Hello,

We sell radio-controlled toys under our own brand, and a contract factory makes them. For next season we want a stunt car for children of eight and up that twists itself between two stances at a button. It should also drive forwards, sideways and diagonally, spin on the spot, and blow a cool plume of water mist from its tail.

We expect to sell 100,000 a year. It is a cheap mass-market toy, so cost counts in every piece, but it mustn't feel flimsy in the shop.

In its low stance the car has to fit a window box 430 mm long, 250 mm wide and 115 mm high inside, and it should weigh no more than 1.1 kg. In the second stance the body should stand at least 45 mm higher, and the change should take no more than 2 seconds. The car stays on its wheels throughout, and the body mustn't touch a flat floor on the way. On a hard floor we want 10 km/h, and 20 minutes of mixed play from a charge. Radio range should be 30 m. The water tank should hold at least 10 ml and mustn't spill when the car changes stance.

It must take the battery from our other cars: 7.4 V, 1200 mAh, 68 x 37 x 18.8 mm, with an XT30 plug. The pack is charged outside the car.

Children will hold a wheel while the motors run, and wring one end of the car against the other. Neither may break it. It has to pass EN 71-1 and IEC 62115, and the battery must be behind a cover that needs a tool. It is used on indoor floors and dry, smooth paving.

The factory moulds, paints, prints and assembles plastics, and has its own toolroom. It buys motors, electronics, rubber, castings, and turned, pressed and wire parts from the usual suppliers nearby.

Regards,
Product manager, toys

The designer's answer:

**What the brief comes down to**

The hard demands are a 45 mm lift in 2 s with every wheel on the floor, a tank that doesn't spill, and a drive that survives a child's hands. I work with a 900 g car, which is an estimate. A body of 400 g with its battery weighs 3.9 N.

**1. Two slanted swivels make the stance**

The car is a body between two axle pods. Each pod turns on an axis that points up and outward at 35°. When both turn by 180°, the wheels stay on the floor and the body rolls over between the pods. Each pod tips by twice the slant, 70°, about its own axle, which makes an arch.

- *A plain hinge across the car* with the same 59 mm arm would lift as far and tip the pods as much, but the body would only rise, not twist. Its weight would also hang on the drive in the raised stance; on the swivels it has no lever at either end of travel.
- *Slant:* the rise is 59 mm × sin(2 × slant). At 35° that is 55 mm. At 45° it is 59 mm, but the wheelbase shrinks to 172 mm, less than the 179 mm track. At 35° it goes from 290 to 212 mm.

**2. Mecanum wheels, one motor each**

Wheels that steer far enough to drive sideways need more actuators, and must swing round first. Ten rollers at 45° on each wheel need no steering. The axles lie the same way in both stances, left wheels on the left, so the roller pattern is right in both.

- Roller centres at 41 mm and treads of 18 mm give a 100 mm wheel. The car is 290 + 100 = 390 mm long and 2 × (89.5 + 20.5) = 220 mm wide.
- Each TPE tread sits on a PP core, whose rounded ends run in sockets between two ABS hub halves. The sockets open along the axle, so there are no roller pins and no slides in the moulds.

**3. A wheel drive that hides in the wheel**

A 130-size motor lies along the axle. Stages of 10:30, 12:32 and 12:36 give 24:1 in a drum of 45.4 mm, which reaches into the hub.

- *Speed:* 19,500 / 24 is about 800 rpm, or 15 km/h unloaded. At 10 km/h a third of the 0.10 N m stall torque is left: 4 × 0.033 / 0.05 = 2.6 N of push, 30 % of the car's weight.
- *Teeth:* at stall the last mesh carries 0.10 / 0.009 = 11 N on a face of 4 mm.
- Acetal and nylon gears alternate. The two compound gears run on 2 mm steel pins, and the output gear runs in a plastic bush.

**4. One motor twists both ends**

Two twist motors could fall out of step and lift a wheel. One 280-size motor turns a shaft through the body, with a bevel pair at each end. The ratio is 40 × 3 × 3 = 360:1.

- *Need:* 3.9 N raised 55 mm in half a turn averages 0.07 N m. The axles also toe against each other midway, so the wheels scrub. I allow 0.2 N m a pod, 0.4 in all.
- *Supply:* 0.45 N m at 1 A and 130°/s, so half a turn takes 1.4 s. The current limit allows 1.5 N m.
- The worm's lead angle is 4.8°, so friction holds the stance without power.

**5. A clutch at each end, for children**

A worm can't be driven backwards, so wringing the car would strip teeth. Each bevel pinion therefore holds two sprung pawls in a notched cup.

- Without friction, 2 × 10 N × tan 35° × 9 mm × 3 gives 0.38 N m at the pod. With greased friction, and the spring pressed 2 mm shorter at the crests, I estimate 0.7 N m, to be tested.
- The cup has 12 notches for 12 teeth, so a clutch slips by whole teeth and the pods can come exactly into step again. A cam on each swivel meets a stop at each stance. The motor can slip either clutch until both pods are home.
- At 0.7 N m the bevel teeth carry about 55 N at their mean radius of 12.6 mm. Stays on the shaft brackets and ribs in the lower body hold the mesh together.

**6. Leads through the swivels**

Each acetal journal is hollow, with a 9 mm bore. The leads lie along the twist axis, where half a turn only twists them. Slip rings would cost more, and outside loops would be pulled off. A second bearing behind the bevel gear steadies the journal.

**7. Mist without heat**

Heated fog fluid is out for a child's toy. A 16 mm piezo mesh disc takes 1.5 W and is fed by a cotton wick. Tank and disc sit in the rear pod, because the body turns right over, while a pod tips by only 70°. The tank holds 29.4 × 34.4 × 18.5 mm = 18.7 ml, less about 1 ml for the wick.

**8. Battery, board and supply**

- The bay is 20.8 mm deep for the 18.8 mm pack, and a 3 mm foam pad on the hatch takes up the rest. The hatch has two tongues and one captive M3 screw in a brass insert.
- Plug and socket are on leads long enough to part by hand outside the bay.
- One FR4 board carries the 2.4 GHz radio, the controller, the motor bridges and the mist driver. It turns off a motor that stalls for a second. A wire antenna runs up inside the plastic shell.
- Two small switches tell the controller that a stance is near. The rise in current at the stop does the rest, so no encoder is needed.

**How the pieces are made**

At 100,000 a year nearly everything is injection moulded.

- *Shells, covers and cases:* ABS, with main walls of 1.2 to 1.9 mm, parted at their seams and drafted. Silver pieces are sprayed; the others are moulded in colour.
- *Cap and lenses:* smoked PC.
- *Gears, cams, journals and clutches:* acetal and nylon.
- *Filler plug and disc seal:* compression-moulded silicone.
- *Twist shaft:* sawn from drawn 3.5 mm hexagon bar, so that it drives without keys.
- *Clutch springs:* coiled from 0.7 mm wire. *Battery pad:* die-cut foam.
- *Bought:* motors, battery and connectors, switches, pins, circlips, bushes, screws, the hatch's insert and washer, mist disc and wick.

**Order of assembly**

1. Put the treads on their cores, stand ten rollers in an inner hub in a nest, close it with the outer hub and drive three screws.
2. Build the four wheel drives, and screw the finned covers together.
3. Weld the tank and fit wick, disc, seal and nozzle.
4. Lay drives, covers and journal in each lower pod shell, with the mist unit at the rear. Thread the leads and close the pod.
5. Slide collar and cam onto each journal, screw the switch to the collar, and add the bevel gear and circlip.
6. Build the twist gearbox with its shaft and clutches.
7. Fit the hatch's insert and the power switch in the lower body, and lower the pods in, each cam on its stop. Add gearbox and board, plug in, and close the body with the upper shell, which already carries its lenses and cap.
8. Screw on the wheels in an X pattern, then fit the filler plug, battery and hatch.

For service, each wheel comes off with one screw and the body opens from below with six.

**Check against the brief**

| Target | Verdict |
|---|---|
| Box 430 x 250 x 115 mm | Met: 390 x 220 x 100 mm |
| 1.1 kg | About 900 g estimated; to be weighed |
| Body 45 mm higher | Met: 55 mm at its seam, 52 mm at its top and underside |
| Change in 2 s | 1.4 s calculated; to be tested |
| All wheels down, body clear of the floor | Drawn 3 to 4 mm clear about 30° into the twist, while the pods are in step; the swivels' play, and pods out of step after a clutch slips, are still to be worked out |
| Driving all ways, mist from the tail | Drawn, with a motor for each wheel and the nozzle aft; to be tested |
| 10 km/h | 15 km/h unloaded; to be tested |
| 20 minutes | 1.2 Ah / 2 A = 36 min; to be tested |
| 30 m range, twist at a button | To be tested; the handset isn't in the model yet |
| 10 ml, no spill | Capacity met, about 17 ml; the tank tips by 70° in the raised stance, so spill is to be tested |
| Given battery | Fits, in a bay of 72 x 53.5 x 20.8 mm; the buyer must confirm that the pack can give the 10 A peak |
| Cover that needs a tool | Met: a captive M3 screw shuts the hatch |
| Held wheels, wringing, EN 71-1, IEC 62115 | To be tested |
| Low cost, not flimsy | Not costed, so quotes are needed before release; feel to be judged on moulded samples |

**Trade-offs and open points**

- The belly's clearance is small, so a thick rug will catch it in mid-twist. The buyer must say whether rugs count as indoor floors; if so, the wheels must grow, as a longer arm adds little height so early in the twist.
- The twist has 0.45 N m against an allowance of 0.4. Dry bearings would slow it.
- Just before a clutch slips, I estimate that the bevel mesh opens by 0.6 mm of about 1.6 mm. Test this first; if the teeth jump, the brackets must be stiffer or the clutch springs softer.
- The short, tapered rollers let the wheel drop about 1.2 mm between one and the next, so the ride buzzes.
- The clutches protect a pod that is wrung back from a stance, not past it. There the cam's tooth meets its stop directly: 2 N m from a child would put 2 / 0.0147 = 136 N on it. This needs a test too, and before it a strength sum for the cam's 1.3 mm skirt, which carries the tooth.
- The gearboxes have no seals; the hubs only overlap them. That suits dry paving, not sand.
- In the raised stance the nozzle points steeply down, and water stands over the disc and the filler's vent. If the vent drips, the filler must move to the tank's end nearest the body. Whether mist is wanted in this stance is a question for the buyer. In the low stance the last 5 ml lie below the wick.
- Forty rollers and hand-threaded leads make assembly slow.

design.py (build123d, millimetres) builds the pieces and their assembly, and ends with product, the parts list, where each made piece names the folder of its shop programs. Its other words: bodies: what moves as one, the first standing still; joins: how the copies of a body hold; joints: a tree, each at 0 in the pose drawn; holds_by: the pair that keeps a setting, or hand, or load; flexible: thin and springy; stops: copies that meet at the end of a range; couples: gears, screws, belts and cables; followers: pushed along until they touch; rolls: how it runs on the floor; springs: their two ends; cables: drawn only; order: each copy with the way it comes from, and how far; show: about six seconds of the product at work; along: threaded on before the wire is fixed; yearly: how many are made in a year; spec: the ratings, loads, sizes and flows of such a product; turn: leaves its place by turning; drives: what moves each axis. Part 1 of 3:

FILE: design.py
"""Twisting stunt car with four mecanum wheels and a mist exhaust."""

import functools
import math
from bisect import bisect
from itertools import accumulate

from build123d import *


# Layout. The body's origin lies in the plane of the seams, a pod's on its axle, with +y toward the body.
AXLE_Z = 49.7
HALF_BASE = 145
HALF_TRACK = 89.5
PIVOT_Y = 86  # where a twist axis crosses the plane of the seams
SLANT = 35  # each twist axis points up and outward by this angle, so that the body rolls over between the pods into an arch
TWIST_RANGE = 180

# Moulding practice
WALL = 1.6
DRAFT, LEAST_DRAFT = 1, 0.6
RIB = 1.1
PLAY = 0.2

# Bosses for self-tapping screws 2.6 x 8, 2.2 x 6.5 and 2 x 10
SCREW_D, SCREW_L, SCREW_HEAD = 2.6, 8, 4.9
PILOT, BOSS_D, THROUGH, WELL_D, SEAT = 2.15, 5.4, 2.9, 5.5, 1.6
SMALL_D, SMALL_L, SMALL_HEAD = 2.2, 6.5, 4.2
SMALL_PILOT, SMALL_BOSS, SMALL_THROUGH = 1.8, 4.6, 2.5
LONG_D, LONG_L, LONG_HEAD, LONG_PILOT, LONG_BOSS = 2, 10, 3.8, 1.6, 4.2

# Wheel, about z, outward up
ROLLERS, ROLLER_ANGLE, ROLLER_R = 10, 45, 41
TREAD_L, TREAD_D, TREAD_END_D, TREAD_BORE = 32, 18, 12, 8.8  # the bore is stretched onto the core
SLOTS, SLOT_W, SLOT_BAND, SLOT_FLOOR = 10, 2.2, 3.5, (7.1, 6.5)  # the floor's radius at the band and at the end
CORE_D, CORE_SPINDLE, CORE_WEB = 9, 3.3, 1.2
CORE_FLANGE_D, CORE_FLANGE_T = 10, 1.5
KNOB_D, KNOB_AT = 4.4, 19.1  # the core's ends, which run in the hub's sockets
HUB_HALF_W, RIM_R, INNER_RING_R = 20.5, (45.6, 45, 42.3), 43.4  # the rim at the lugs' tips, at its shoulder and at the hub's face
LUG_TIP = 7
VALLEY = [(17.75, 7.6), (0, 10.4)]  # a roller's room in the hub, along and across its axis
FACET = [(-11.7, 5), (5.2, 21), (5.9, 21), (22, 5)]  # the back of that wall, round the wheel and along the axle
HUB_WALL = 1.3
DRUM_R, DRUM_SPLIT, DISH_Z = 26.3, 3.6, 12
HUB_SCREW_R, HUB_SCREW_ANGLES, HUB_WEB_HOLE = 20.5, (0, 108, 252), 32
HUB_PILOT_H, SOCKET_MOUTH = 4, (3.1, 50)  # the collars that take the outer hub's bosses; the radius and half angle of a socket's lead-in
HEX_AF, HEX_L = 7, 8
WHEEL_TURN = {(-1, -1): 8, (1, -1): -4, (-1, 1): 24, (1, 1): 20}  # how far a roller stands above -y

# Wheel gearbox, about z, outward up, with the motor at +x
GEARBOX_X = 71  # the motor's face, from the car's centre plane
MODULE, SHIFT, BACKLASH = 0.5, 0.3, 0.2  # backlash in modules
STAGES = [(10, 30), (12, 32), (12, 36)]  # 24 : 1
MOTOR_OFFSET = 7.5
LEVELS = [(3.6, 6.6), (7.2, 10.4), (11, 15)]  # the faces of each stage's wheel
CASE_R, CASE_H, CASE_RIM_R, CASE_KEY = 22.7, 16.2, 24, 3.2
CASE_SCREWS, CASE_SCREW_Z = [(-15.5, -3), (15, -5)], 5.5
PIN_D, PIN_L, PIN_Z = 2, 18, 1
STUB_D, BUSH_BORE, BUSH_OD, BUSH_L, BUSH_FLANGE, BUSH_T = 4.5, 8, 10, 5.5, 15, 1

# Motors: can diameter, across its flats, length, end cap, terminals, shaft length, boss diameter, boss height
MOTOR_130 = (20.1, 15.1, 25, 5, 3, 9, 6.2, 1.6)
MOTOR_280 = (24.2, 18.3, 30.8, 6, 3.5, 10, 8, 2)
MOTOR_SHAFT, MOTOR_BORE = 2, 1.94

# Pods. Arms: rows (x, front, back, height, depth, fullness). Neck: rows (y, half width, height, depth, fullness).
FRONT_ARMS = [(0, -27, 24, 10.2, 18.3, 2.5), (10, -25.5, 24, 10.6, 18.3, 2.5), (20, -21.7, 24, 13.8, 18.4, 2.6), (38, -19, 24, 17.3, 17.6, 2.8), (54, -17.5, 24, 19.2, 15.8, 3), (69.5, -17, 23, 18.8, 15.3, 3)]
REAR_ARMS = [(0, -34, 24, 11.5, 20, 3.4), (12, -32, 24, 12.5, 20, 3.4), (28, -21, 24, 17.5, 20.3, 3), (45, -18.3, 24, 19.2, 21, 2.7), (69.5, -17, 23, 20.3, 21.8, 2.5)]
NECK = [(-19, 13, 6, 6, 3), (-14, 19, 10.3, 9, 3.2), (-6, 27, 14, 13, 3), (5, 38, 17.6, 16, 3), (18, 46, 18.8, 18.6, 3), (30, 36, 16, 18.6, 2.8), (43, 25, 12.8, 18.5, 2.5), (58, 19.6, 10.5, 18, 2.1), (66, 19, 10.2, 17.6, 2.1)]
POD_FLANGE = [(65.6, 13), (67.2, 19.5), (69, 24.8), (70, 25.5), (74.3, 25.5)]  # (x, radius)
WINDOW_X = (19.5, 66.2)  # the opening for a finned cover
WINDOW_EDGE = {1: [(27, 8.4), (28, 10.6), (38, 13.4), (48, 14.5), (66, 14.3)], -1: [(27, 9), (28, 12.3), (38, 12.8), (48, 12.3), (66, 11.8)]}
FIN_COVER = ((18, -22, 14, 8.6, 9.2, 2.4), (28, -20.3, 12.3, 9, 9.8, 2.4), (38, -19, 11, 11, 10.2, 2.4), (54, -17.5, 9.5, 12, 10.2, 2.4), (67, -17, 9, 12, 10, 2.4))
FIN_COVER_WALL, FIN_COVER_BACK, FIN_COVER_SCREW = 1.2, -0.2, (56, -11)
FINS, FIN_FIRST, FIN_PITCH, FIN_T, FIN_INSET = 10, 28.9, 3.8, 1.2, 2.4
FIN_PEGS, FIN_PEG_D, FIN_PEG_L = [(40, -3.4), (60, -3.4)], 2.6, 2.8
KNUCKLES = [[(w, y, 3), (17.5, 30, 10), (14, 40, 3), (-14, 40, 3), (-17.5, 30, 10), (-w, y, 3)] for w, y in ((12, -14), (13, -3))]  # front, rear
KNUCKLE_FLOOR, KNUCKLE_WALL, KNUCKLE_SCREW = 7, 1.3, (0, 26)
GILLS = [[(20.5, 0, 1), (23, -1, 1), (35, 15, 1), (32.5, 16.5, 1)], [(19.5, 8, 1), (22, 7, 1), (30.5, 20, 1), (28, 21.5, 1)]]
ARM_SCREW, NECK_SCREW, NOSE_SCREW, TAIL_SCREW = (64.5, 19.4), (9.5, 32), (0, -20), (25, 6)
ARM_BOSS_H, ARM_PILOT_Z = 17.5, (14.5, 10)  # the front arms' bosses stand out of the skin
ARM_WELL_LAND, ARM_WELL_CUT = -4.5, 4.6  # where a rear arm's screw well runs out of the skin, its wall is cut back to this level, so wide
CHIN, CHIN_SLOPE = (-25.4, -7.9), 37  # the flat under the front pod's nose: (y, z) of its upper edge
BLISTER = (43.5, -2, 20.6)  # on the rear arms
CRADLES, POD_RIB = (52, 57.5), 1.3
LEAD_D, POD_CLIP = 1.2, (21, 21.8, -4)  # the motors' leads, and the floor of the slot that holds them

# Swivels, about z, outward up from the pivot
COLLAR_R, COLLAR_L, COLLAR_RIM, COLLAR_RECESS = 28, 4, 3, 2.3
COLLAR_FOOT_R, COLLAR_NOSE_R, COLLAR_NOSE_OFFSET = 27.4, 20, 6.5  # its cone leans toward the pod's neck
COLLAR_RIBS, COLLAR_RIB_H, COLLAR_RIB_ARC = 8, 0.3, (185, 170)
WING_Y, WING_T, WING_X, WING_HALF, WING_RIB = 79, 2.4, 31.6, 7, 1.4  # the wings stand upright in the body
JOURNAL_D, JOURNAL_BORE, JOURNAL_FLATS, JOURNAL_END = 16, 9, 13.6, -26
JOURNAL_FLANGE_R, JOURNAL_FLANGE_T = 12.5, 2.6
TAIL_D, TAIL_END, TAIL_CRADLE, TAIL_CAP_RIBS, TAIL_CAP_Z = 13, -36, (63, -17.5), (-4, 0, 4), -16  # the journal's second bearing, behind the gear: a cradle (y, z) in the body, and ribs on the bracket
TONGUE_W, TONGUE_T, TONGUE_Z, TONGUE_END, TONGUE_GRIPS = 26, 3.6, -4, 24, (25, 39)
TONGUE_CHEEKS, CHEEK_EDGE = (4.2, 6.6), [(25, -2.4), (36, 5.2), (42.5, 5.2), (50, 7.6), (62, 7.6)]  # they make a channel of the tongue: x, and (y, z) in the pod
BEARING_END, BEARING_WAIST = -12.7, -1.5
CAM_R, CAM_LIFT, CAM_SKIRT, CAM_LOBE = 11.5, 1.6, -8, (-12, -1, 12, 20)  # the lobe's ramp, top and back, in degrees
CAM_TOOTH, STOP_R, STOP_ANGLES, STOP_ARC = (6, 3), (13.5, 16), (60, -60), 50  # the tooth lies on a stop at each stance
KEY_PLAY = 0.05  # of cam and gear on the journal
BEVEL_MODULE, BEVEL_TEETH, BEVEL_HEEL, BEVEL_FACE = 0.8, (12, 36), -23, 8
BEVEL_ADDENDUM, BEVEL_SHIFTS = 1.05, (SHIFT, -0.15)  # in modules: long teeth, drawn close, since the bearings' play opens the mesh
SWITCH_SIZE, SWITCH_PITCH, SWITCH_HOLE, SWITCH_PLUNGER_X = (12.8, 6.5, 5.8), 6.5, 2.1, -1.5
SWITCH_FREE, SWITCH_PRESSED, SWITCH_END = 7.2, 5.7, 5.1  # the plunger's tip from the holes; it switches at 6.4, give or take 0.2
SWITCH_R = CAM_R + CAM_LIFT + SWITCH_PRESSED
CLIP_GROOVE, CLIP_T = 15.2, 1  # circlip DIN 471 16 x 1

# Twist gearbox: x across the car, y up, z toward the front from the worm's plane
WORM_PLANE_Y = -8.5
SPUR_MODULE, SPUR_TEETH, SPUR_FACES = 0.8, (12, 36), (14.6, 20.6)
WORM_MODULE, WORM_D, WORM_L, WORM_STUB, WORM_WHEEL_TEETH, WORM_WHEEL_W = 0.5, 6, 12, 3, 40, 5
LAY_PIN_D, LAY_PIN_L, LAY_PIN_Z = 3, 32, -6.5  # ISO 2338; the worm wheel runs on it
TWIST_MOTOR_X = -9.2
TWIST_SCREWS = [(-35.5, -0.5), (19.5, -1.8), (-34.5, 17), (27, 23.2)]  # the first two carry the bearing plate too
TWIST_PEGS = [(8, -1.8), (-20, 24.2)]
PLATE_Z, PLATE_HUB_Z, SHAFT_AF, SHAFT_HUB, BRACKET_Y = 22.1, 25.7, 3.5, 7.4, 51.5
FOOT_Z, FOOT_T, CASE_FOOT, BRACKET_FOOT = -6.5, 2.4, (34, -0.5), (15, 56.3)
TAB_L, TAB_PLAY = 4, 0.1  # a notched tab beside each foot crosses a notched rib of the body
BRACKET_STAY = [(10.6, -5.5), (12.3, -5.5), (12.3, -4), (6.9, 6.7), (6.1, 4.7)]  # from the bearing to each foot: it holds the bevel pinion in mesh
BRACE_Z = -15.5  # the top of the ribs that tie a bracket's bosses to the tail's cradle and to the screw wells

# Clutches, one in each bevel pinion, about z, outward from the end of the twist shaft
# Greased, each lets its pod go at 0.7 N m, before the bevel teeth jump. The twist takes 0.2 a pod, and the motor can slip both.
CUP_D, CUP_DEPTH, CUP_FLOOR, PINION_HUB, PINION_NECK = 24.4, 7.2, 1.5, 12.4, 1
NOTCH_R, NOTCH_FLANK, NOTCH_LAND = 9, 35, 0.8  # the crests' radius, the flanks' slope, and half a crest in degrees
PAWL_W, PAWL_TIP, PAWL_LEGS = 7.8, 10, 1.8
CLUTCH_FLANGE_D, CLUTCH_FLANGE_T, CLUTCH_SOCKET = 21.6, 1.5, 7.5
SPRING_WIRE, SPRING_D, SPRING_FITTED, SPRING_FREE, SPRING_COILS = 0.7, 5.4, 13, 17, 9  # 10 N

# Body. Rows (y, half width, height, depth, fullness)
BODY_WALL, HULL_DRAFT, COLLAR_SEAT_Z = 1.9, 2.5, -18
HULL_ENDS = [(62, 36, 21.5, 28.7, 3.8), (79, 34.3, 19, 28.3, 3.7), (86, 32.5, 16, 27.9, 3.4), (95, 28.5, 12, 27.4, 3.1), (103, 24.5, 9, 27.1, 3)]
HULL = [*((-y, *row) for y, *row in HULL_ENDS[::-1]), (-53, 39, 23.5, 29, 4), (-42, 43.5, 26.3, 30, 4.5), (-29, 49.8, 27.5, 31, 5), (-12, 54.3, 28.2, 31.5, 5),
        (8, 55.3, 28.5, 31.5, 5.5), (26, 54.8, 28, 31, 5.5), (42, 48.5, 26.3, 30, 4.5), (53, 40.5, 23.5, 29, 4), *HULL_ENDS]
HOOD = [(-82, 21.5, 22, 0, 5), (-68, 22.5, 25.6, 0, 5), (-58, 24, 28.3, 0, 5.5), (-48, 25.5, 29.9, 0, 6), (-32, 30, 31.2, 0, 6), (-12, 36.5, 32.2, 0, 6), (5, 42.3, 32.4, 0, 6), (16, 43, 32.3, 0, 6),
        (30, 38, 31.5, 0, 6), (48, 27, 29.9, 0, 6), (58, 24, 28.3, 0, 5.5), (68, 22.5, 25.6, 0, 5), (82, 21.5, 22, 0, 5)]
BROW_R = 3  # the hood's edge over each collar
VENTS = [[(31.8, -70), (40.5, -70), (40.5, -33, 3), (31.8, -44.5, 4)], [(46, -60), (51.2, -60), (51.2, -12, 1.6), (46, -22, 3)]]
VENT_DEPTH, VENT_RIM, VENT_RIM_W, TRIM_R = 0.8, 1.2, 1.6, 0.4
SIDE_PANEL = [(49.5, 6, 10), (54, -6), (62, -6), (62, 27), (48, 27, 2)]
LENS = [(25, -48), (27, -48), (31.2, -35, 30), (38, -21, 20), (45.5, -12, 5), (47.5, 6, 20), (45, 21), (42.3, 21), (41.5, 5, 20), (35.6, -12, 40), (29.2, -32, 40)]
LENS_T, LENS_PEGS, LENS_PEG_D = 1.2, [(36.3, -19.5), (44.3, 1)], 2
CREASE = [(10.3, -63), (12.3, -63), (14.6, -48), (13.8, -48)]
SIDE_LUG = (53.6, -14, 7)
CAP_Y, CAP_FLOOR, CAP_SCREW_Y = -7, 29.5, 17
SURROUND = [(29.5, 26.2, 33, 22), (36, 23, 25.6, 19)]  # (z, half width, half length, corner radius)
CAP = [(36, 22.7, 25.2, 18.7), (38, 22.2, 24.6, 18.2), (39.8, 20, 22.2, 16.4), (40.9, 15, 17, 12)]
BODY_SCREWS, BODY_SCREW_Z = [(27, -62), (48, 0), (27, 62)], 8
BAY, BAY_ROOF, BAY_DEPTH = (36, -19.5, 34), -14, 20.8  # half width, front, back; the pack lies in front, its plug and leads behind
BELLY = (38.6, -27, 48, 8)  # half width, front, back, corner radius; it clears the floor by 3 as the body rolls over
HATCH_RIM, HATCH_FRONT, HATCH_TONGUE, HATCH_SWING = 1.4, -21.2, (16, 24, 3), 12  # the tongues' sides and reach, and the angle at which they slide in
HATCH_SCREW_Y, HATCH_WELL, HATCH_SEAT = 40.2, (6.2, 2.6), 1.2  # for a captive screw, ISO 7045 M3 x 8
HATCH_SCREW, KEEPER, INSERT = (3, 8, 5.6, 2.4), (6.4, 0.5), (4, 4)  # its thread, length and head; its retaining washer; a brass insert M3
BATTERY, PAD_SIZE, PAD_T = (68, 37, 18.8), (56, 30), 3  # two 18650 cells side by side
XT30, XT30_NOSE, XT30_PITCH, XT30_Y = (20, 10.2, 5.2), 5.5, 5, 26.6  # the battery's plug and socket, mated
LEAD_HOLE_X, BODY_CLIP = 19, (-11, -45, -23)  # in the bay's roof; the floor of the slot that holds a pod's leads
BOARD_SIZE, BOARD_AT, BOARD_T, BOARD_SCREW, BOARD_REST, BOARD_HOLE = (90, 35), (0, 23.5, 8), 1.6, (33, -2.5), (33, 8), 3
PLUG_ROW = 13.6  # on the board
PLUGS = {"front stance": (-36, 3, 2), "front pod": (-23, 4, 2), "power": (-11, 2, 2), "twist": (8.25, 2, 2.5), "rear pod": (23, 6, 2), "rear stance": (36, 3, 2)}  # x, poles, pitch
SUPPLY_AT, SUPPLY_PITCH, SUPPLY_HOLE, SUPPLY_RELIEF, RELIEF_HOLE = (27.7, -13.8), 4.8, 1.6, 13.8, 2.8  # the battery lead's pads, and the holes that it is looped through
ANTENNA_AT, LAMP_AT, LAMP_HOLE = (-42, -14), (-8, -14.3), 8  # on the board
POWER_SWITCH_AT, POWER_SWITCH_EARS, POWER_SWITCH_TRAVEL = (22, -36, -22.3), 15, 3

# Mist unit, in the rear pod
TANK, TANK_WALL = (16, -17, 20, -15.8, 4), 1.3  # half width, tail, head, floor, rim
WELD_RIDGE, WELD_INSET = (0.3, 0.6), 0.6  # the lid's energy director, high and wide, drawn before it melts; from the tank's outside
FILLER_Y, FILLER_D, FILLER_BORE, FILLER_TOP = -10.5, 8.4, 5.6, 14.2
PLUG_D, PLUG_T, PLUG_GRIP, PLUG_VENT = 12.5, 2.2, 0.35, 0.6  # the vent lets air in, and is too fine to let water out
DISC_D, DISC_T, DISC_Z, SEAL_D, SEAL_T, WICK_D, WICK_L = 16, 0.7, -6, 19, 3, 7, 37
NOZZLE_SCREW_X, NOZZLE_STAND, NOZZLE_D, NOZZLE_BORE, NOZZLE_END = 13.2, 5.6, 10.6, 8, -34.3
SEAL_SQUEEZE, SEAL_EAR, CHEEK_TOP, LEAD_ANGLE = 0.6, 2, 5.5, 45


def sin(angle):
    return math.sin(math.radians(angle))


def cos(angle):
    return math.cos(math.radians(angle))


def tan(angle):
    return math.tan(math.radians(angle))


def post(x, y, root, tip, d, draft=DRAFT):
    """A boss, peg or cored hole along z: d across at its tip, wider toward its root."""
    plane = Plane((x, y, root), x_dir=(1, 0, 0), z_dir=(0, 0, tip - root))
    return Solid.make_cone(d / 2 + abs(tip - root) * tan(draft), d / 2, abs(tip - root), plane) if draft else Solid.make_cylinder(d / 2, abs(tip - root), plane)


def bore(x, y, mouth, end, d):
    """A cored hole or a journal along z: d across at its mouth or root, with the least draft."""
    return post(x, y, mouth, end, d - 2 * abs(end - mouth) * tan(LEAST_DRAFT), LEAST_DRAFT)


def lead_in(x, y, mouth, way, d, size=0.3):
    """The chamfer at the mouth of a hole d across, which runs up (way 1) or down along z."""
    return post(x, y, mouth, mouth + way * (size + 0.2), d - 0.4, 45)


def pad(x0, x1, y0, y1, root, tip, r=0.0, draft=DRAFT):
    """A rib, block or pocket along z: x0 to x1 by y0 to y1 at its tip, wider toward its root."""
    grow = abs(tip - root) * tan(draft)
    return Solid.make_loft([rectangle(x0 - more, x1 + more, y0 - more, y1 + more, z, r and r + more) for z, more in ((root, grow), (tip, 0))], ruled=True)


def rectangle(x0, x1, y0, y1, z, r=0.0):
    return outline([(x0, y0, r), (x1, y0, r), (x1, y1, r), (x0, y1, r)], z)


def turned(profile):
    """A solid of revolution about z from (radius, z) corners."""
    return Solid.revolve(Face(Wire.make_polygon([(r, 0, z) for r, z in profile])), 360, Axis.Z)


def prism(corners, z0, z1, plane=Plane.XY):
    """A polygon in the plane, from z0 to z1 along its normal."""
    return Solid.extrude(plane * Face(Wire.make_polygon([(x, y, z0) for x, y in corners])), plane.z_dir * (z1 - z0))


def notch(x0, x1, y, width, mouth, floor, lead=0.6):
    """A drafted slot along x that opens upward, with a lead-in."""
    half = width / 2 + (mouth - lead - floor) * tan(0.5)
    side = [(width / 2, floor), (half, mouth - lead), (half + lead + 0.1, mouth + 0.1)]
    return prism([(y + out, z) for out, z in side] + [(y - out, z) for out, z in side[::-1]], x0, x1, Plane.YZ)


def hexagon(af, z):
    return Wire.make_polygon([(af / 2 / cos(30) * cos(a), af / 2 / cos(30) * sin(a), z) for a in range(0, 360, 60)])


def around(shape, count, start=0):
    return [shape.rotate(Axis.Z, start + k * 360 / count, transform=True) for k in range(count)]


def grown(corners, by):
    """An anticlockwise polygon with its sides moved out."""
    out = []
    for a, b, c in zip(corners[-1:] + corners[:-1], corners, corners[1:] + corners[:1]):
        m, n = (Vector(q[1] - p[1], p[0] - q[0]).normalized() for p, q in ((a, b), (b, c)))
        out.append((*tuple(Vector(*b[:2]) + (m + n) * (by / (1 + m.dot(n))))[:2], *(r + by for r in b[2:])))
    return out


def outline(corners, z):
    """A closed outline from corners (x, y) or (x, y, radius)."""
    bends = []
    for a, b, c in zip(corners[-1:] + corners[:-1], corners, corners[1:] + corners[:1]):
        at = Vector(b[0], b[1], z)
        back, on = ((Vector(p[0], p[1], z) - at).normalized() for p in (a, c))
        reach = b[2] / tan(back.get_angle(on) / 2) if len(b) > 2 and b[2] else 0
        bends.append((at + back * reach, -back, at + on * reach))
    edges = []
    for (start, way, end), following in zip(bends, bends[1:] + bends[:1]):
        edges += [Edge.make_tangent_arc(start, way, end)] if start != end else []
        edges.append(Edge.make_line(end, following[0]))
    return Wire(edges)


def patch(corners, root, tip, more=0.0, draft=DRAFT):
    """A drafted prism along z over an outline, which is larger by more at the tip."""
    ends = [outline(grown(corners, more + by), z) for z, by in ((root, abs(tip - root) * tan(draft)), (tip, 0))]
    return Solid.make_loft(ends, ruled=True)


def section(x, y0, y1, base, top, n, slope):
    """Half an outline across x, from base to top. n: 2 an ellipse, 3 full, 6 nearly square. It leans in by slope, the draft."""
    y, half, high = (y0 + y1) / 2, (y1 - y0) / 2, top - base
    lean = min(slope * abs(high), 0.6 * half)
    turns = [k * math.pi / 400 for k in range(401)]
    rise = [abs(math.sin(t)) ** (2 / n) if 0 < k < 400 else 0 for k, t in enumerate(turns)]
    fine = [(x, y + (half - lean * r) * math.copysign(abs(math.cos(t)) ** (2 / n), math.cos(t)), base + high * r) for t, r in zip(turns, rise)]
    run = [0, *accumulate(map(math.dist, fine, fine[1:]))]
    spots = [(bisect(run, s := run[-1] * k / 12) - 1, s) for k in range(1, 12)]
    points = [Vector(p) for p in (fine[0], *([a + (b - a) * (s - run[i]) / (run[i + 1] - run[i]) for a, b in zip(fine[i], fine[i + 1])] for i, s in spots), fine[-1])]
    ways = [Vector(0, -lean, way * high).normalized() * (run[-1] / 12) for way in (1, -1)]
    return Wire([Edge.make_spline(points, ways, parameters=list(range(13)), scale=False)])


def even(rows, count=17):
    """Rows at even steps, on curves that pass through the given ones and never overshoot them."""
    steps = [b[0] - a[0] for a, b in zip(rows, rows[1:])]
    rates = [[(v - u) / h for u, v in zip(a, b)] for a, b, h in zip(rows, rows[1:], steps)]
    slopes = [rates[0], *([2 * p * q / (p + q) if p * q > 0 else 0 for p, q in zip(a, b)] for a, b in zip(rates, rates[1:])), rates[-1]]
    out = []
    for i in range(count):
        s, k = i * sum(steps) / (count - 1), 0
        while k < len(steps) - 1 and s > steps[k]:
            s, k = s - steps[k], k + 1
        t, h = s / steps[k], steps[k]
        out.append([(1 + 2 * t) * (1 - t) ** 2 * a + t * (1 - t) ** 2 * h * p + t * t * (3 - 2 * t) * b + t * t * (t - 1) * h * q for a, b, p, q in zip(rows[k], rows[k + 1], slopes[k], slopes[k + 1])])
    return out


@functools.cache
def skin(rows, side, wall=0.0, along="x", draft=1.5):
    """The half above (side 1) or below (-1) the seam of a smooth body through rows (place, from, to, height, depth, n).
    With wall, the surface so far inside it, which reaches a little past the seam."""
    rows, wires = even(rows), []
    for k, row in enumerate(rows):
        a, b = rows[max(k - 1, 0)], rows[min(k + 1, len(rows) - 1)]
        steep = [math.hypot(1, (b[i] - a[i]) / (b[0] - a[0])) for i in range(5)]
        i = 3 if side > 0 else 4
        wires.append(section(row[0], row[1] + wall * steep[1], row[2] - wall * steep[2], -side * 0.3 * bool(wall), side * (row[i] - wall * steep[i]), row[5], tan(draft) * max(steep[1:3])))
    face = Shell.make_loft(wires).face()
    first, *seams, last = face.edges().sort_by(Axis.X)
    chords = [Edge.make_line(end @ 0, end @ 1) for end in (first, last)]
    body = Solid(Shell([face, Face(Wire([first, chords[0]])), Face(Wire([last, chords[1]])), Face(Wire([seams[0], chords[0], seams[1], chords[1]]))]))
    return body if along == "x" else body.rotate(Axis.Z, 90)


def centred(*rows):
    """Rows (place, half width, height, depth, n) of a body that is even about its axis."""
    return tuple((r[0], -r[1], *r[1:]) for r in rows)


def both_ways(*rows):
    return tuple((-r[0], *r[1:]) for r in rows[:0:-1]) + rows


def with_mirror(shapes):
    return [*shapes, *(s.mirror(Plane.YZ) for s in shapes)]


def teeth_outline(module, teeth, shift, z, turn=0.0, cone=0.0, size=1.0, backlash=BACKLASH, addendum=0.95):
    """Involute teeth of 20 degrees, one of them at turn. With cone, those of a bevel gear on the plane of its pitch circle."""
    count = teeth / cos(cone)
    pitch, involute = module * count / 2, lambda a: math.tan(a) - a
    base, root, tip = pitch * cos(20), pitch - module * (1.25 - shift), pitch + module * (addendum + shift)
    half = lambda r: (math.pi / 2 + 2 * shift * tan(20) - backlash / 2) / count + involute(math.radians(20)) - involute(math.acos(min(base / r, 1)))

    def spot(r, way, middle):
        flat = size * r * cos(cone) / (1 - (r - pitch) * tan(cone) ** 2 / pitch)
        a = middle + way * math.degrees(half(r)) / cos(cone)
        return Vector(flat * cos(a), flat * sin(a), z)

    foot, edges = base if base > root + 0.3 * module else root, []
    for middle in (turn + k * 360 / teeth for k in range(teeth)):
        for way in (-1, 1):
            edges.append(Edge.make_three_point_arc(*(spot(r, way, middle) for r in (foot, 0.55 * foot + 0.45 * tip, tip))))
            edges += [Edge.make_line(spot(root, way, middle), spot(foot, way, middle))] if foot > root else []
        edges += [Edge.make_line(spot(tip, -1, middle), spot(tip, 1, middle)), Edge.make_line(spot(root, 1, middle), spot(root, -1, middle + 360 / teeth))]
    return Wire(edges)


def spur(module, teeth, shift, z0, z1, **more):
    return Solid.extrude(Face(teeth_outline(module, teeth, shift, z0, **more)), (0, 0, z1 - z0))


def groove(r0, r1, face, floor):
    """A ring-shaped recess that keeps a gear's web thin."""
    lean = abs(face - floor) * tan(2)
    return turned([(r0, face), (r1, face), (r1 - lean, floor), (r0 + lean, floor)])


def meshed(at, teeth, other_at, other_teeth, other_turn):
    """How far a gear is turned, so that its teeth fall between those of the other."""
    way = math.degrees(math.atan2(at[1] - other_at[1], at[0] - other_at[0]))
    return way + 180 - (other_turn - way) * other_teeth / teeth + 180 / teeth


def make_roller_tread():
    half = TREAD_L / 2
    with BuildPart() as tread:
        with BuildSketch(Plane.XZ) as profile:
            with BuildLine():
                ThreePointArc((TREAD_END_D / 2, -half), (TREAD_D / 2, 0), (TREAD_END_D / 2, half))
                Polyline((TREAD_END_D / 2, half), (TREAD_BORE / 2, half), (TREAD_BORE / 2, -half), (TREAD_END_D / 2, -half))
            make_face()
            chamfer(profile.vertices().group_by(Axis.X)[-1], 0.4)
        revolve(axis=Axis.Z)
        for way in (1, -1):  # two rows of slots that run out toward the ends
            slot = Solid.make_loft([rectangle(floor, TREAD_D, -w / 2, w / 2, way * z) for floor, w, z in zip(SLOT_FLOOR, (SLOT_W, SLOT_W + 0.3), (SLOT_BAND / 2, half))], ruled=True)
            with PolarLocations(0, SLOTS):
                add(slot, mode=Mode.SUBTRACT)
    return tread.part


def knob(r, z):
    """The corners (radius, z) of a rounded end, chamfered twice."""
    return [*((r * cos(a), z + r * sin(a)) for a in (-15, 15, 45, 75)), (0, z + r * sin(75))]


def make_roller_core():
    half, r = TREAD_L / 2, CORE_D / 2
    with BuildPart() as core:
        with BuildSketch(Plane.XZ):
            Rectangle(CORE_SPINDLE / 2, 2 * KNOB_AT, align=(Align.MIN, Align.CENTER))
            for way in (1, -1):
                Polygon(*[(0, way * (half - 1.5)), (r, way * (half - 1.3)), (r, way * half), (CORE_FLANGE_D / 2, way * half), (CORE_FLANGE_D / 2, way * (half + CORE_FLANGE_T - 0.1)), (0, way * (half + CORE_FLANGE_T))][::way], align=None)
            for z in (-half / 3, half / 3):  # the discs that carry the tread
                Polygon((0, z - 0.8), (r, z - 0.6), (r, z + 0.6), (0, z + 0.8), align=None)
        revolve(axis=Axis.Z)
        for angle in (0, 90):
            Box(CORE_D - 0.3, CORE_WEB, TREAD_L - 2, rotation=(0, 0, angle))
        end = turned([(0, KNOB_AT - KNOB_D / 3), (CORE_SPINDLE / 2, KNOB_AT - KNOB_D / 3), *knob(KNOB_D / 2, KNOB_AT)])
        add([end, end.mirror(Plane.XY)])  # knobs, which run in the hub's sockets
    return core.part


def along_radius(corners):
    """A prism along the first roller's radius over corners (round the wheel, along the axle)."""
    return prism(corners, DRUM_R - 6, 2 * ROLLER_R, Plane.YZ)


def socket():
    """The coned seat for a roller's end, with a lead-in. It opens along the axle, so that the hub halves close over the rollers."""
    r, y, z = KNOB_D / 2 + PLAY / 2, KNOB_AT * sin(ROLLER_ANGLE), KNOB_AT * cos(ROLLER_ANGLE)
    cone, face, (mouth, flare) = r * tan(ROLLER_ANGLE / 2), VALLEY[0][0], SOCKET_MOUTH
    seat = turned([(0, LUG_TIP - 1), (r + (z + cone - LUG_TIP + 1) * tan(DRAFT), LUG_TIP - 1), (r, z + cone), (cone, z + r), (0, z + r)]).rotate(Axis.Z, 200).translate((0, y, 0))
    funnel = post(0, 0, face - 0.3, face + 1.2, 2 * (mouth - 1.2 * tan(flare)), flare).rotate(Axis.Z, 90).rotate(Axis.X, -ROLLER_ANGLE)
    return (seat + funnel).translate((ROLLER_R, 0, 0))


def socket_dome():
    """The outside of a roller's socket."""
    r, y, z = KNOB_D / 2 + PLAY / 2 + HUB_WALL, KNOB_AT * sin(ROLLER_ANGLE), KNOB_AT * cos(ROLLER_ANGLE)
    head = knob(r / cos(15), z)[1:]
    return turned([(0, LUG_TIP - 1), (r + (head[0][1] - LUG_TIP + 1) * tan(DRAFT), LUG_TIP - 1), *head]).rotate(Axis.Z, 200).translate((ROLLER_R, y, 0))


@functools.cache
def valleys():
    """The room that the rollers take out of a right-hand hub half, outside its drum."""
    (t0, n0), (t1, n1) = VALLEY
    places = [(t0, n0), (t1 - (t0 - t1) / 4, n1 + (n1 - n0) / 4), (t0, -t0)]
    corners = [(t * sin(ROLLER_ANGLE) - n * cos(ROLLER_ANGLE), t * cos(ROLLER_ANGLE) + n * sin(ROLLER_ANGLE)) for t, n in places]
    with BuildPart() as room:
        add(post(0, 0, -DRUM_SPLIT - 1, LUG_TIP, 5 * ROLLER_R, 0))
        add(around(along_radius(corners), ROLLERS))
        add(post(0, 0, HUB_HALF_W, -DRUM_SPLIT - 2, 2 * (DRUM_R + HUB_WALL) - 0.2, 0.6), mode=Mode.SUBTRACT)
    return room.part


def crown(start, ring):
    """The drum and ten lugs of a hub half: a zigzag wall with a domed socket for each roller. A ring closes the hollows behind it."""
    pitch, top = 360 / ROLLERS, HUB_HALF_W + 0.3
    reach = [(r * cos(a), r * sin(a)) for r, a in ((DRUM_R - 4, 10), (60, 4.5), (60, pitch + 4.5), (DRUM_R - 4, pitch + 10))]
    with BuildPart() as hollow:
        add(prism(reach, LUG_TIP + HUB_WALL, top))
        add([along_radius(FACET), along_radius(FACET).rotate(Axis.Z, pitch), socket_dome(), post(0, 0, LUG_TIP, top + 1, 2 * (DRUM_R + HUB_WALL) + 0.4)], mode=Mode.SUBTRACT)
        if ring:
            add(turned([(INNER_RING_R - 1.6, LUG_TIP), (INNER_RING_R, LUG_TIP), (INNER_RING_R - 0.25, top + 1), (INNER_RING_R - 1.35, top + 1)]), mode=Mode.SUBTRACT)
    with BuildPart() as lugs:
        add(turned([(0, start), (RIM_R[0], start), (RIM_R[1], HUB_HALF_W - 5), (RIM_R[2], HUB_HALF_W), (0, HUB_HALF_W)]))
        add(around(socket_dome(), ROLLERS))
        add(valleys(), mode=Mode.SUBTRACT)
        add(around(hollow.part, ROLLERS), mode=Mode.SUBTRACT)
        add(around(socket(), ROLLERS), mode=Mode.SUBTRACT)
    return lugs.part


def hub_screws():
    return [(HUB_SCREW_R * cos(a), HUB_SCREW_R * sin(a)) for a in HUB_SCREW_ANGLES]


@functools.cache
def make_right_inner_hub():
    """Built face up, as the outer hub is; it is turned over in the wheel."""
    web = HUB_WALL - DRUM_SPLIT
    with BuildPart() as hub:
        add(crown(-DRUM_SPLIT, ring=True))
        add(post(0, 0, HUB_HALF_W + 1, web, 2 * DRUM_R - 0.2, 0.6), mode=Mode.SUBTRACT)  # takes the gearbox
        with Locations((0, 0, web)):
            Hole(HUB_WEB_HOLE / 2)
        with Locations(*[(x, y, web) for x, y in hub_screws()]):
            Hole(THROUGH / 2)
        for x, y in hub_screws():  # collars centre and clock the outer hub before the rollers' ends enter it
            mouth, inside = -DRUM_SPLIT - HUB_PILOT_H, BOSS_D + 0.1
            add(post(x, y, -DRUM_SPLIT, mouth, inside + 2.4) - [post(x, y, mouth, -DRUM_SPLIT, inside), lead_in(x, y, mouth, 1, inside, 0.6)])
        add(post(-HUB_SCREW_R, 0, -DRUM_SPLIT, mouth, 2.6))  # the sprue is cut level with the collars
    return hub.part


@functools.cache
def make_right_outer_hub():
    face, mouth = DISH_Z + HUB_WALL, DISH_Z - HEX_L + PLAY
    with BuildPart() as hub:
        add(crown(DRUM_SPLIT, ring=False))
        add(post(0, 0, HUB_HALF_W + 1, face, 2 * DRUM_R, 2), mode=Mode.SUBTRACT)  # the dished face
        add(post(0, 0, DRUM_SPLIT - 1, DISH_Z, 2 * DRUM_R - 0.3), mode=Mode.SUBTRACT)
        add([post(0, 0, face - 0.5, face + 4.5, WELL_D + 2.6), post(0, 0, DISH_Z + 0.5, mouth, HEX_AF + 4.2)])
        add(around(pad(WELL_D / 2 + 0.6, DRUM_R + 0.5, -RIB / 2, RIB / 2, face - 0.5, face + 2.5), ROLLERS))
        add([post(x, y, DISH_Z + 0.5, DRUM_SPLIT, BOSS_D) for x, y in hub_screws()])
        add([bore(x, y, DRUM_SPLIT, DISH_Z, PILOT) for x, y in hub_screws()], mode=Mode.SUBTRACT)
        with BuildSketch(Plane.XY.offset(DISH_Z)):  # a seat for the output gear's 7 mm hexagon
            RegularPolygon((HEX_AF - 0.08) / 2, 6, major_radius=False)
        extrude(amount=-HEX_L, taper=-LEAST_DRAFT, mode=Mode.SUBTRACT)
        add([post(0, 0, face + 5, face, WELL_D), post(0, 0, DISH_Z - 1, face + 1, THROUGH, 0)], mode=Mode.SUBTRACT)
    return hub.part


def make_left_inner_hub():
    return mirror(make_right_inner_hub(), Plane.XZ)


def make_left_outer_hub():
    return mirror(make_right_outer_hub(), Plane.XZ)


def crossing(a, to_a, b, to_b):
    """The point at those distances from a and b, on the left of the line from a to b."""
    d, way = math.dist(a, b), math.atan2(b[1] - a[1], b[0] - a[0])
    way += math.acos((to_a**2 + d**2 - to_b**2) / (2 * to_a * d))
    return a[0] + to_a * math.cos(way), a[1] + to_a * math.sin(way)


CENTRES = [MODULE * sum(stage) / 2 for stage in STAGES]
MOTOR_AT, FIRST_AT = (MOTOR_OFFSET, 0), (MOTOR_OFFSET, CENTRES[0])
SECOND_AT = crossing((0, 0), CENTRES[2], FIRST_AT, CENTRES[1])
HEX_END = HALF_TRACK + DISH_Z - GEARBOX_X
STUB_SEAT = LEVELS[0][1]


def make_motor_pinion():
    """It is pressed on until the shaft meets the end of its bore."""
    foot, top, shaft = LEVELS[0][0] - 1, LEVELS[0][1] + 0.4, MOTOR_130[5]
    with BuildPart() as pinion:
        add([spur(MODULE, STAGES[0][0], SHIFT, foot, top), post(0, 0, top, shaft + 1, MOTOR_SHAFT + 1.8)])
        add([post(0, 0, foot, shaft, MOTOR_BORE, 0), lead_in(0, 0, foot, 1, MOTOR_BORE, 0.25)], mode=Mode.SUBTRACT)
    return pinion.part


def compound_gear(stage):
    """The wheel of one stage with the pinion of the next, on a hub as long as the case is deep."""
    (z0, z1), teeth, small = LEVELS[stage], STAGES[stage][1], STAGES[stage + 1][0]
    with BuildPart() as gear:
        add(spur(MODULE, teeth, -SHIFT, z0, z1))
        add(groove(2.6, MODULE * teeth / 2 - 2, z0, z0 + 1.3), mode=Mode.SUBTRACT)
        add(spur(MODULE, small, SHIFT, z1, LEVELS[stage + 1][1] + 0.2))
        add([post(0, 0, z0 + 0.5, LEVELS[0][0] - 0.2, PIN_D + 2), post(0, 0, LEVELS[stage + 1][1], CASE_H - 0.2, PIN_D + 2)])
        Hole((PIN_D + 0.15) / 2)
    return gear.part


def make_first_gear():
    return compound_gear(0)


def make_second_gear():
    return compound_gear(1)


def make_output_gear():
    (z0, z1), teeth, journal = LEVELS[2], STAGES[2][1], BUSH_BORE - 0.15
    with BuildPart() as gear:
        add(spur(MODULE, teeth, -SHIFT, z0, z1))
        add(groove(3.6, MODULE * teeth / 2 - 2, z0, z0 + 2), mode=Mode.SUBTRACT)
        add([post(0, 0, z0 + 0.5, STUB_SEAT + 0.1, STUB_D + 1.6), bore(0, 0, STUB_SEAT + 0.1, WALL + 0.4, STUB_D)])
        add([post(0, 0, z1 - 0.5, z1 + 0.1, journal + 3, 0), bore(0, 0, z1, HEX_END - HEX_L, journal)])
        with BuildSketch(Plane.XY.offset(HEX_END - HEX_L)):  # the wheel's 7 mm hexagon
            RegularPolygon(HEX_AF / 2, 6, major_radius=False)
        extrude(amount=HEX_L, taper=LEAST_DRAFT)
        add(post(0, 0, z1 + 1, HEX_END, 3 * journal, 0) - bore(0, 0, z1, HEX_END, journal), mode=Mode.SUBTRACT)
        add(turned([(HEX_AF / 2 - 0.4, HEX_END), (journal, HEX_END), (journal, HEX_END - journal + HEX_AF / 2 - 0.4)]), mode=Mode.SUBTRACT)
        add([bore(0, 0, HEX_END, z1, PILOT), bore(0, 0, WALL + 0.4, z1, PILOT)], mode=Mode.SUBTRACT)
    return gear.part


def case_wells(more=0.0):
    return [post(x, y, -1, CASE_SCREW_Z - SEAT + more, WELL_D + 2 * more) for x, y in CASE_SCREWS]


def make_gearbox_case():
    with BuildPart() as case:
        add([post(0, 0, 0, WALL, 2 * CASE_RIM_R, 0), post(0, 0, WALL, CASE_H, 2 * CASE_R - 0.5)])
        with Locations((0, CASE_RIM_R + 0.1), (0, -CASE_RIM_R - 0.1)):  # notches for the pod's keys
            Box(CASE_KEY, 2 * (CASE_RIM_R - CASE_R), 2 * WALL, mode=Mode.SUBTRACT)
        add(post(0, 0, CASE_H, WALL, 2 * CASE_R - 3.4), mode=Mode.SUBTRACT)
        add([post(x, y, 1, LEVELS[0][0] - 0.3, PIN_D + 2.6) for x, y in (FIRST_AT, SECOND_AT)])
        add([post(0, 0, 1, STUB_SEAT, STUB_D + 2.8), *(post(x, y, 1, CASE_SCREW_Z + 1, WELL_D + 2.4) for x, y in CASE_SCREWS)])
        add([post(x, y, PIN_Z, CASE_H, PIN_D - 0.03, 0) for x, y in (FIRST_AT, SECOND_AT)], mode=Mode.SUBTRACT)
        add([bore(0, 0, STUB_SEAT, WALL, STUB_D + 0.15), post(*MOTOR_AT, -1, 2, MOTOR_130[6] + 0.1, 0), *case_wells()], mode=Mode.SUBTRACT)
        add([post(x, y, CASE_H, z, d, 0) for x, y in CASE_SCREWS for z, d in ((0, THROUGH), (CASE_SCREW_Z, BOSS_D + PLAY))], mode=Mode.SUBTRACT)
    return case.part


def make_gearbox_lid():
    top, inner = CASE_H + WALL, CASE_R - 1.7 + (CASE_H - WALL) * tan(DRAFT)
    with BuildPart() as lid:
        add(post(0, 0, CASE_H, top, 2 * CASE_R - 0.5, 0))
        add(turned([(inner - 1.1, CASE_H), (inner - 0.08, CASE_H), (inner - 0.15, CASE_H - 0.9), (inner - 1, CASE_H - 0.9)]))  # centres it in the case
        add([post(0, 0, top, CASE_H + BUSH_L - BUSH_T, BUSH_OD + 3), *(post(x, y, top, PIN_Z + PIN_L + 1.2, PIN_D + 2.6) for x, y in (FIRST_AT, SECOND_AT))])
        add([post(x, y, CASE_H, CASE_SCREW_Z, BOSS_D) for x, y in CASE_SCREWS])
        add([bore(x, y, CASE_SCREW_Z, CASE_H, PILOT) for x, y in CASE_SCREWS], mode=Mode.SUBTRACT)
        add([post(x, y, 0, PIN_Z + PIN_L + 0.2, PIN_D + 0.06, 0) for x, y in (FIRST_AT, SECOND_AT)], mode=Mode.SUBTRACT)
        Hole((BUSH_OD - 0.04) / 2)
    return lid.part


def swivel(pivot_y):
    """The plane of a twist axis that points toward -y: z along the axis, outward, and y down."""
    return Plane((0, pivot_y, 0), x_dir=(-1, 0, 0), z_dir=(0, -cos(SLANT), sin(SLANT)))


POD_SWIVEL, BODY_SWIVEL = swivel(HALF_BASE - PIVOT_Y), swivel(-PIVOT_Y)
NECK_END = COLLAR_L + 0.5


def half_space(side):
    return post(0, 0, 0, side * 100, 400, 0)


def arms(rear):
    return both_ways(*(REAR_ARMS if rear else FRONT_ARMS))


def about_axle(profile):
    """A solid of revolution about x from (x, radius) corners, at both ends of a pod."""
    return with_mirror([turned([(0, profile[0][0]), *[(r, x) for x, r in profile], (0, profile[-1][0])]).rotate(Axis.Y, 90)])


def window(side, less=0.0, back=0.0):
    """The opening for a finned cover, seen from the front."""
    (x0, x1), edge = WINDOW_X, [(x + less * (k < 2), side * (z - less)) for k, (x, z) in enumerate(WINDOW_EDGE[side])]
    with BuildSketch(Plane.XZ.offset(-back)) as opening:
        with BuildLine():
            Polyline(edge[0], edge[1])
            Spline(*edge[1:-1], (edge[-1][0] - less, edge[-1][1]))
            Polyline((edge[-1][0] - less, edge[-1][1]), (x1 - less, -side), (x0 + less, -side), (x0 + less, 0))
            Spline((x0 + less, 0), edge[0], tangents=((0.05, side), (1, side * 0.45)))
        make_face()
    return Solid.extrude(opening.sketch.face(), (0, -45, 0))


def window_land(rear):
    """Cuts the feather edge over a window back to a land."""
    corners = []
    for x in (28, 33, 38, 48, 57, WINDOW_X[1] - 1):
        front, back, high, _, n = (between(arms(rear), x, column) for column in range(1, 6))
        rise = (between(WINDOW_EDGE[1], x, 1) + 1.1) / high
        corners.append((x, (front + back) / 2 - (back - front) / 2 * (1 - rise**n) ** (1 / n)))
    return prism([(28, -40), (corners[-1][0], -40), *corners[::-1]], 5, 30)


def pod_screws(rear):
    pairs = [ARM_SCREW, NECK_SCREW] + [TAIL_SCREW] * rear
    return [(way * x, y) for x, y in pairs for way in (1, -1)] + [NOSE_SCREW] * (not rear)


def screw_level(y):
    """Where a pod's bosses meet: in the neck they reach through the journal's tongue."""
    return TONGUE_Z - TONGUE_T / 2 if y == NECK_SCREW[1] else -1


def pod_wells(rear, more=0.0):
    return [post(x, y, -30, screw_level(y) - SEAT + more, WELL_D + 2 * more, 0.6) for x, y in pod_screws(rear)]


def tank_room(more=0.1):
    half, tail, head, floor, rim = TANK
    return pad(-half - more, half + more, tail - more, head + more, rim + TANK_WALL + 0.1, floor, draft=0.5)


def outlet_notch(more=0.0):
    r = NOZZLE_D / 2 + 0.15 + more
    return prism([(-r - 0.2, 1), (-r, DISC_Z - r * tan(22.5)), (-r * tan(22.5), DISC_Z - r), (r * tan(22.5), DISC_Z - r), (r, DISC_Z - r * tan(22.5)), (r + 0.2, 1)], -TANK[1] + 8, 45, Plane.XZ)


def tongue_grips(side):
    """Ribs that grip the journal's tongue beside its cheeks, and let the leads through."""
    inner = TONGUE_CHEEKS[1] + 0.4 if side > 0 else TONGUE_CHEEKS[0]
    return with_mirror([pad(inner, TONGUE_W / 2, y, y + POD_RIB, side * 30, TONGUE_Z + side * (TONGUE_T / 2 - inner * tan(LEAST_DRAFT)), draft=0.5) for y in TONGUE_GRIPS])


def lead_clip(x, y, floor, top):
    """A slotted rib that holds leads, which run along x, one above the other."""
    return pad(x - RIB / 2, x + RIB / 2, y - 2.6, y + 2.6, -35, top, draft=0.5) - notch(x - 2, x + 2, y, LEAD_D, top, floor)


def chin(wall=0.0):
    """What lies beyond the flat under the front pod's nose, or beyond a plane so far inside it."""
    return Solid.make_cylinder(40, 20, Plane((0, *CHIN), z_dir=(0, -sin(CHIN_SLOPE), -cos(CHIN_SLOPE))).offset(-wall))


def pod_fittings(side, rear):
    """The bosses, cradles and ribs inside a pod's half shell."""
    far, (can, flats, length) = side * 30, MOTOR_130[:3]
    with BuildPart() as cradles:
        add([pad(x - POD_RIB / 2, x + POD_RIB / 2, 1.5, 28, far, side * 0.3, draft=0.5) for x in CRADLES])
        motor = Solid.make_cylinder(can / 2 + 0.03, length, Plane.YZ.shift_origin((0, MOTOR_OFFSET, 0)).offset(GEARBOX_X - length))
        add(motor & pad(0, GEARBOX_X, -1, MOTOR_OFFSET + flats / 2 - 0.03, -side, side * 12, draft=1), mode=Mode.SUBTRACT)
        add(pad(GEARBOX_X - length - 0.25 - POD_RIB, GEARBOX_X - length - 0.25, MOTOR_OFFSET + 4, 28, far, side * 2, draft=0.5))  # behind the motor's end cap
        add(pad(GEARBOX_X - 1, GEARBOX_X + 3, -CASE_KEY / 2 + PLAY, CASE_KEY / 2 - PLAY, far, side * (CASE_R + 0.3), draft=0))  # keys the gearbox
        for x, y in FIN_PEGS:
            add(post(x, y, far, side * (fin_cover_top(x, side) + 0.1), FIN_PEG_D + 2.2, 0.5) - bore(x, y, side * fin_cover_top(x, side), far, FIN_PEG_D + PLAY))
    shapes = with_mirror(cradles.part.solids()) + tongue_grips(side)
    shapes += [post(x, y, far, -side * 0.5, BOSS_D if side > 0 else WELL_D + 2.4, 0.6) for x, y in pod_screws(rear)]
    if side > 0:
        shapes.append(patch(KNUCKLES[rear], far, KNUCKLE_FLOOR - 1.4, more=1.4))
    else:
        shapes.append(POD_SWIVEL * pad(-40, 40, JOURNAL_FLANGE_R + 0.5, 40, 0, NECK_END + WALL, draft=0))  # closes the neck under the journal's flange
        shapes += with_mirror([lead_clip(*POD_CLIP, 0)])
    if rear and side < 0:
        half, tail, head, _, _ = TANK
        ribs = [pad(-half - 2.5, half + 2.5, y, y + POD_RIB, far, -12, draft=0.5) for y in (-6, 12)]
        ribs += [pad(-POD_RIB / 2, POD_RIB / 2, head - 3, head + 3, far, -12, draft=0.5)]
        shapes += [rib - tank_room() for rib in ribs]
    return shapes


def pod_room(side, rear, wall):
    """All that lies further inside a pod's half shell than wall, with the windows for the finned covers."""
    x, end, sunk = GEARBOX_X, POD_FLANGE[-1][0], WALL - wall
    with BuildPart() as room:
        add(skin(arms(rear), side, wall) & pad(2.3 - x, x - 2.3, -50, 50, -side, side * 30))
        add(skin(centred(*NECK), side, wall, "y") & pad(-60, 60, NECK[0][0] + 1, 100, -side, side * 30))
        add(about_axle([(x - 4, 12), (x - 2.2 - sunk, 19), (x - 0.3 - sunk, 19.1), (x - 0.05 - sunk, CASE_RIM_R + 0.1 + sunk), (x + WALL + 0.05, CASE_RIM_R + 0.1 + sunk), (x + WALL + 0.15, CASE_R + 0.1 + sunk), (end + 1, CASE_R + 0.1 + sunk)]))
        if side < 0 and not rear:
            add(chin(wall), mode=Mode.SUBTRACT)
        add(with_mirror([window(side)]))
    return room.part

def pod_half(side, rear):
    """The upper (side 1) or lower half shell of a pod."""
    flange = [*POD_FLANGE, (POD_FLANGE[-1][0] + 0.5, 5)]
    with BuildPart() as room:
        add(pod_room(side, rear, WALL))
        add(pod_fittings(side, rear), mode=Mode.SUBTRACT)
    with BuildPart() as shell:
        add([skin(arms(rear), side), skin(centred(*NECK), side, 0, "y")])
        add([end & half_space(side) for end in about_axle(flange)])
        if not rear:
            boss = post(*ARM_SCREW, 0, ARM_BOSS_H, BOSS_D - 0.8, 6) if side > 0 else post(*ARM_SCREW, 0, -0.75 * arms(rear)[0][4], WELL_D + 2.4)
            add(with_mirror([boss]))
        if side < 0 and not rear:
            add(chin(), mode=Mode.SUBTRACT)
        if side > 0 and rear:
            add(with_mirror([post(*BLISTER[:2], BLISTER[2] - 3, BLISTER[2], 3.4, 40)]))
            add(post(0, FILLER_Y, FILLER_TOP - 4, FILLER_TOP, PLUG_D + 1, 50))
        add(POD_SWIVEL * post(0, 0, NECK_END, -40, 120, 0), mode=Mode.SUBTRACT)
        add(room.part, mode=Mode.SUBTRACT)
        if side > 0:
            add([grip & half_space(-1) for grip in tongue_grips(side)])
            add([bore(x, y, 0, screw_level(y), BOSS_D - 0.1) for x, y in pod_screws(rear)])  # spigots, which the screws clamp to the lower half
            add(with_mirror([window_land(rear)]), mode=Mode.SUBTRACT)
            add([bore(x, y, screw_level(y), {ARM_SCREW[1]: ARM_PILOT_Z[rear], TAIL_SCREW[1]: 12, NECK_SCREW[1]: KNUCKLE_FLOOR - 1.4}.get(y, SCREW_L - 1.8), PILOT) for x, y in pod_screws(rear)], mode=Mode.SUBTRACT)
            add(patch(KNUCKLES[rear], 30, KNUCKLE_FLOOR), mode=Mode.SUBTRACT)
            add(post(*KNUCKLE_SCREW, 5, 10, THROUGH, 0), mode=Mode.SUBTRACT)
            add(with_mirror([patch(gill, 30, 5, draft=0) - [skin(centred(*NECK), 1, 0.6, "y"), skin(arms(rear), 1, 0.6)] for gill in GILLS]), mode=Mode.SUBTRACT)
            if rear:
                add([post(0, FILLER_Y, 0, 20, FILLER_D + PLAY), post(0, FILLER_Y, 20, FILLER_TOP, PLUG_D + 0.6, 10)], mode=Mode.SUBTRACT)
        else:
            add(pod_wells(rear), mode=Mode.SUBTRACT)
            add([post(x, y, 1, screw_level(y), BOSS_D + PLAY if screw_level(y) == -1 else WELL_D + 4, 0) for x, y in pod_screws(rear)], mode=Mode.SUBTRACT)
            add([post(x, y, -10, 0, THROUGH, 0) for x, y in pod_screws(rear)], mode=Mode.SUBTRACT)
            if rear:
                (x, y), half = ARM_SCREW, ARM_WELL_CUT / 2
                add([outlet_notch(), *with_mirror([pad(x - half, x + half, y, y + WELL_D, -30, ARM_WELL_LAND)])], mode=Mode.SUBTRACT)
    return shell.part


def make_front_pod_top():
    return pod_half(1, False)


def make_front_pod_bottom():
    return pod_half(-1, False)


def make_rear_pod_top():
    return pod_half(1, True)


def make_rear_pod_bottom():
    return pod_half(-1, True)


def knuckle_cover(rear):
    with BuildPart() as cover:
        add(patch(KNUCKLES[rear], KNUCKLE_FLOOR, 20, more=-0.35) & skin(centred(*NECK), 1, -0.2, "y"))
        room = patch(KNUCKLES[rear], KNUCKLE_FLOOR - 1, 20, more=-0.35 - KNUCKLE_WALL) & skin(centred(*NECK), 1, KNUCKLE_WALL - 0.2, "y")
        add(room - (post(*KNUCKLE_SCREW, 20, KNUCKLE_FLOOR, BOSS_D) - bore(*KNUCKLE_SCREW, KNUCKLE_FLOOR, 21, PILOT)), mode=Mode.SUBTRACT)
    return cover.part


def make_front_knuckle_cover():
    return knuckle_cover(False)


def make_rear_knuckle_cover():
    return knuckle_cover(True)


def between(rows, x, column):
    """A column of the rows at x, by straight lines."""
    k = min(max(bisect([r[0] for r in rows], x), 1), len(rows) - 1)
    a, b = rows[k - 1], rows[k]
    return a[column] + (b[column] - a[column]) * (x - a[0]) / (b[0] - a[0])


def fin_cover_top(x, side):
    return between(FIN_COVER, x, 3 if side > 0 else 4) + 0.4


def fin_cover_room(side, wall):
    return skin(FIN_COVER, side, wall) & window(side, PLAY + wall, 1) & pad(0, 80, -40, FIN_COVER_BACK - wall - 0.25, -side, side * 15)


@functools.cache
def fin_cover(side):
    """The upper (side 1) or lower half of the finned cover on a pod's +x arm."""
    x, y = FIN_COVER_SCREW
    with BuildPart() as cover:
        add(skin(FIN_COVER, side) & window(side, PLAY, 1) & pad(0, 80, -40, FIN_COVER_BACK - 0.25, -side, side * 15))
        for at in [FIN_FIRST + k * FIN_PITCH for k in range(FINS)] + [WINDOW_X[1] - PLAY - FIN_T / 2 - 0.2] * (side > 0):  # the upper half has one more, at its end
            fin = pad(at - FIN_T / 2, at + FIN_T / 2, between(FIN_COVER, at, 1) + FIN_INSET, -7, side * 4, side * (between(WINDOW_EDGE[side], at - FIN_T / 2, 1) - 0.4))
            add(fin.fillet(2.5, [fin.edges().filter_by(Axis.X).group_by(Axis.Z)[-(side > 0)].sort_by(Axis.Y)[0]]))
        for px, py in FIN_PEGS:
            top = fin_cover_top(px, side)
            add([post(px, py, side * (top - 1.5), side * top, FIN_PEG_D + 1.6), post(px, py, side * top, side * (top + FIN_PEG_L), FIN_PEG_D - 0.1)])
        boss = post(x, y, side * 15, 0, BOSS_D if side > 0 else WELL_D + 2.2)
        add(fin_cover_room(side, FIN_COVER_WALL) - boss, mode=Mode.SUBTRACT)
        if side > 0:
            add(bore(x, y, 0, SCREW_L - SEAT + 0.7, PILOT), mode=Mode.SUBTRACT)
        else:
            add([post(x, y, -15, -SEAT, WELL_D - 0.2), post(x, y, -3, 1, THROUGH, 0)], mode=Mode.SUBTRACT)
    return cover.part


def make_right_fin_cover_top():
    return fin_cover(1)


def make_right_fin_cover_bottom():
    return fin_cover(-1)


def make_left_fin_cover_top():
    return mirror(fin_cover(1), Plane.YZ)


def make_left_fin_cover_bottom():
    return mirror(fin_cover(-1), Plane.YZ)


def on_wing_plane(y, w):
    """(w, z) in a swivel's plane of the point at w on the upright plane |y| from the body's middle."""
    return w, (y - PIVOT_Y) / cos(SLANT) - w * tan(SLANT)


def collar_envelope():
    """The collar ends at its rim, and at each side in a cheek that reaches back to the wing."""
    y = WING_Y - WING_T / 2
    low = ((y - PIVOT_Y) / cos(SLANT) + COLLAR_RIM) / tan(SLANT)
    corners = [(-60, -COLLAR_RIM), (low, -COLLAR_RIM), on_wing_plane(y, WING_HALF), (WING_HALF + 0.6, -COLLAR_RIM), (60, -COLLAR_RIM), (60, 40), (-60, 40)]
    return prism(corners, -60, 60, Plane.YZ)


def collar_ring(z, less=0.0):
    """The circle of the collar's cone at z, or one so much inside it."""
    part = z / COLLAR_L
    return Plane((0, part * COLLAR_NOSE_OFFSET, z)), COLLAR_FOOT_R + part * (COLLAR_NOSE_R - COLLAR_FOOT_R) - less
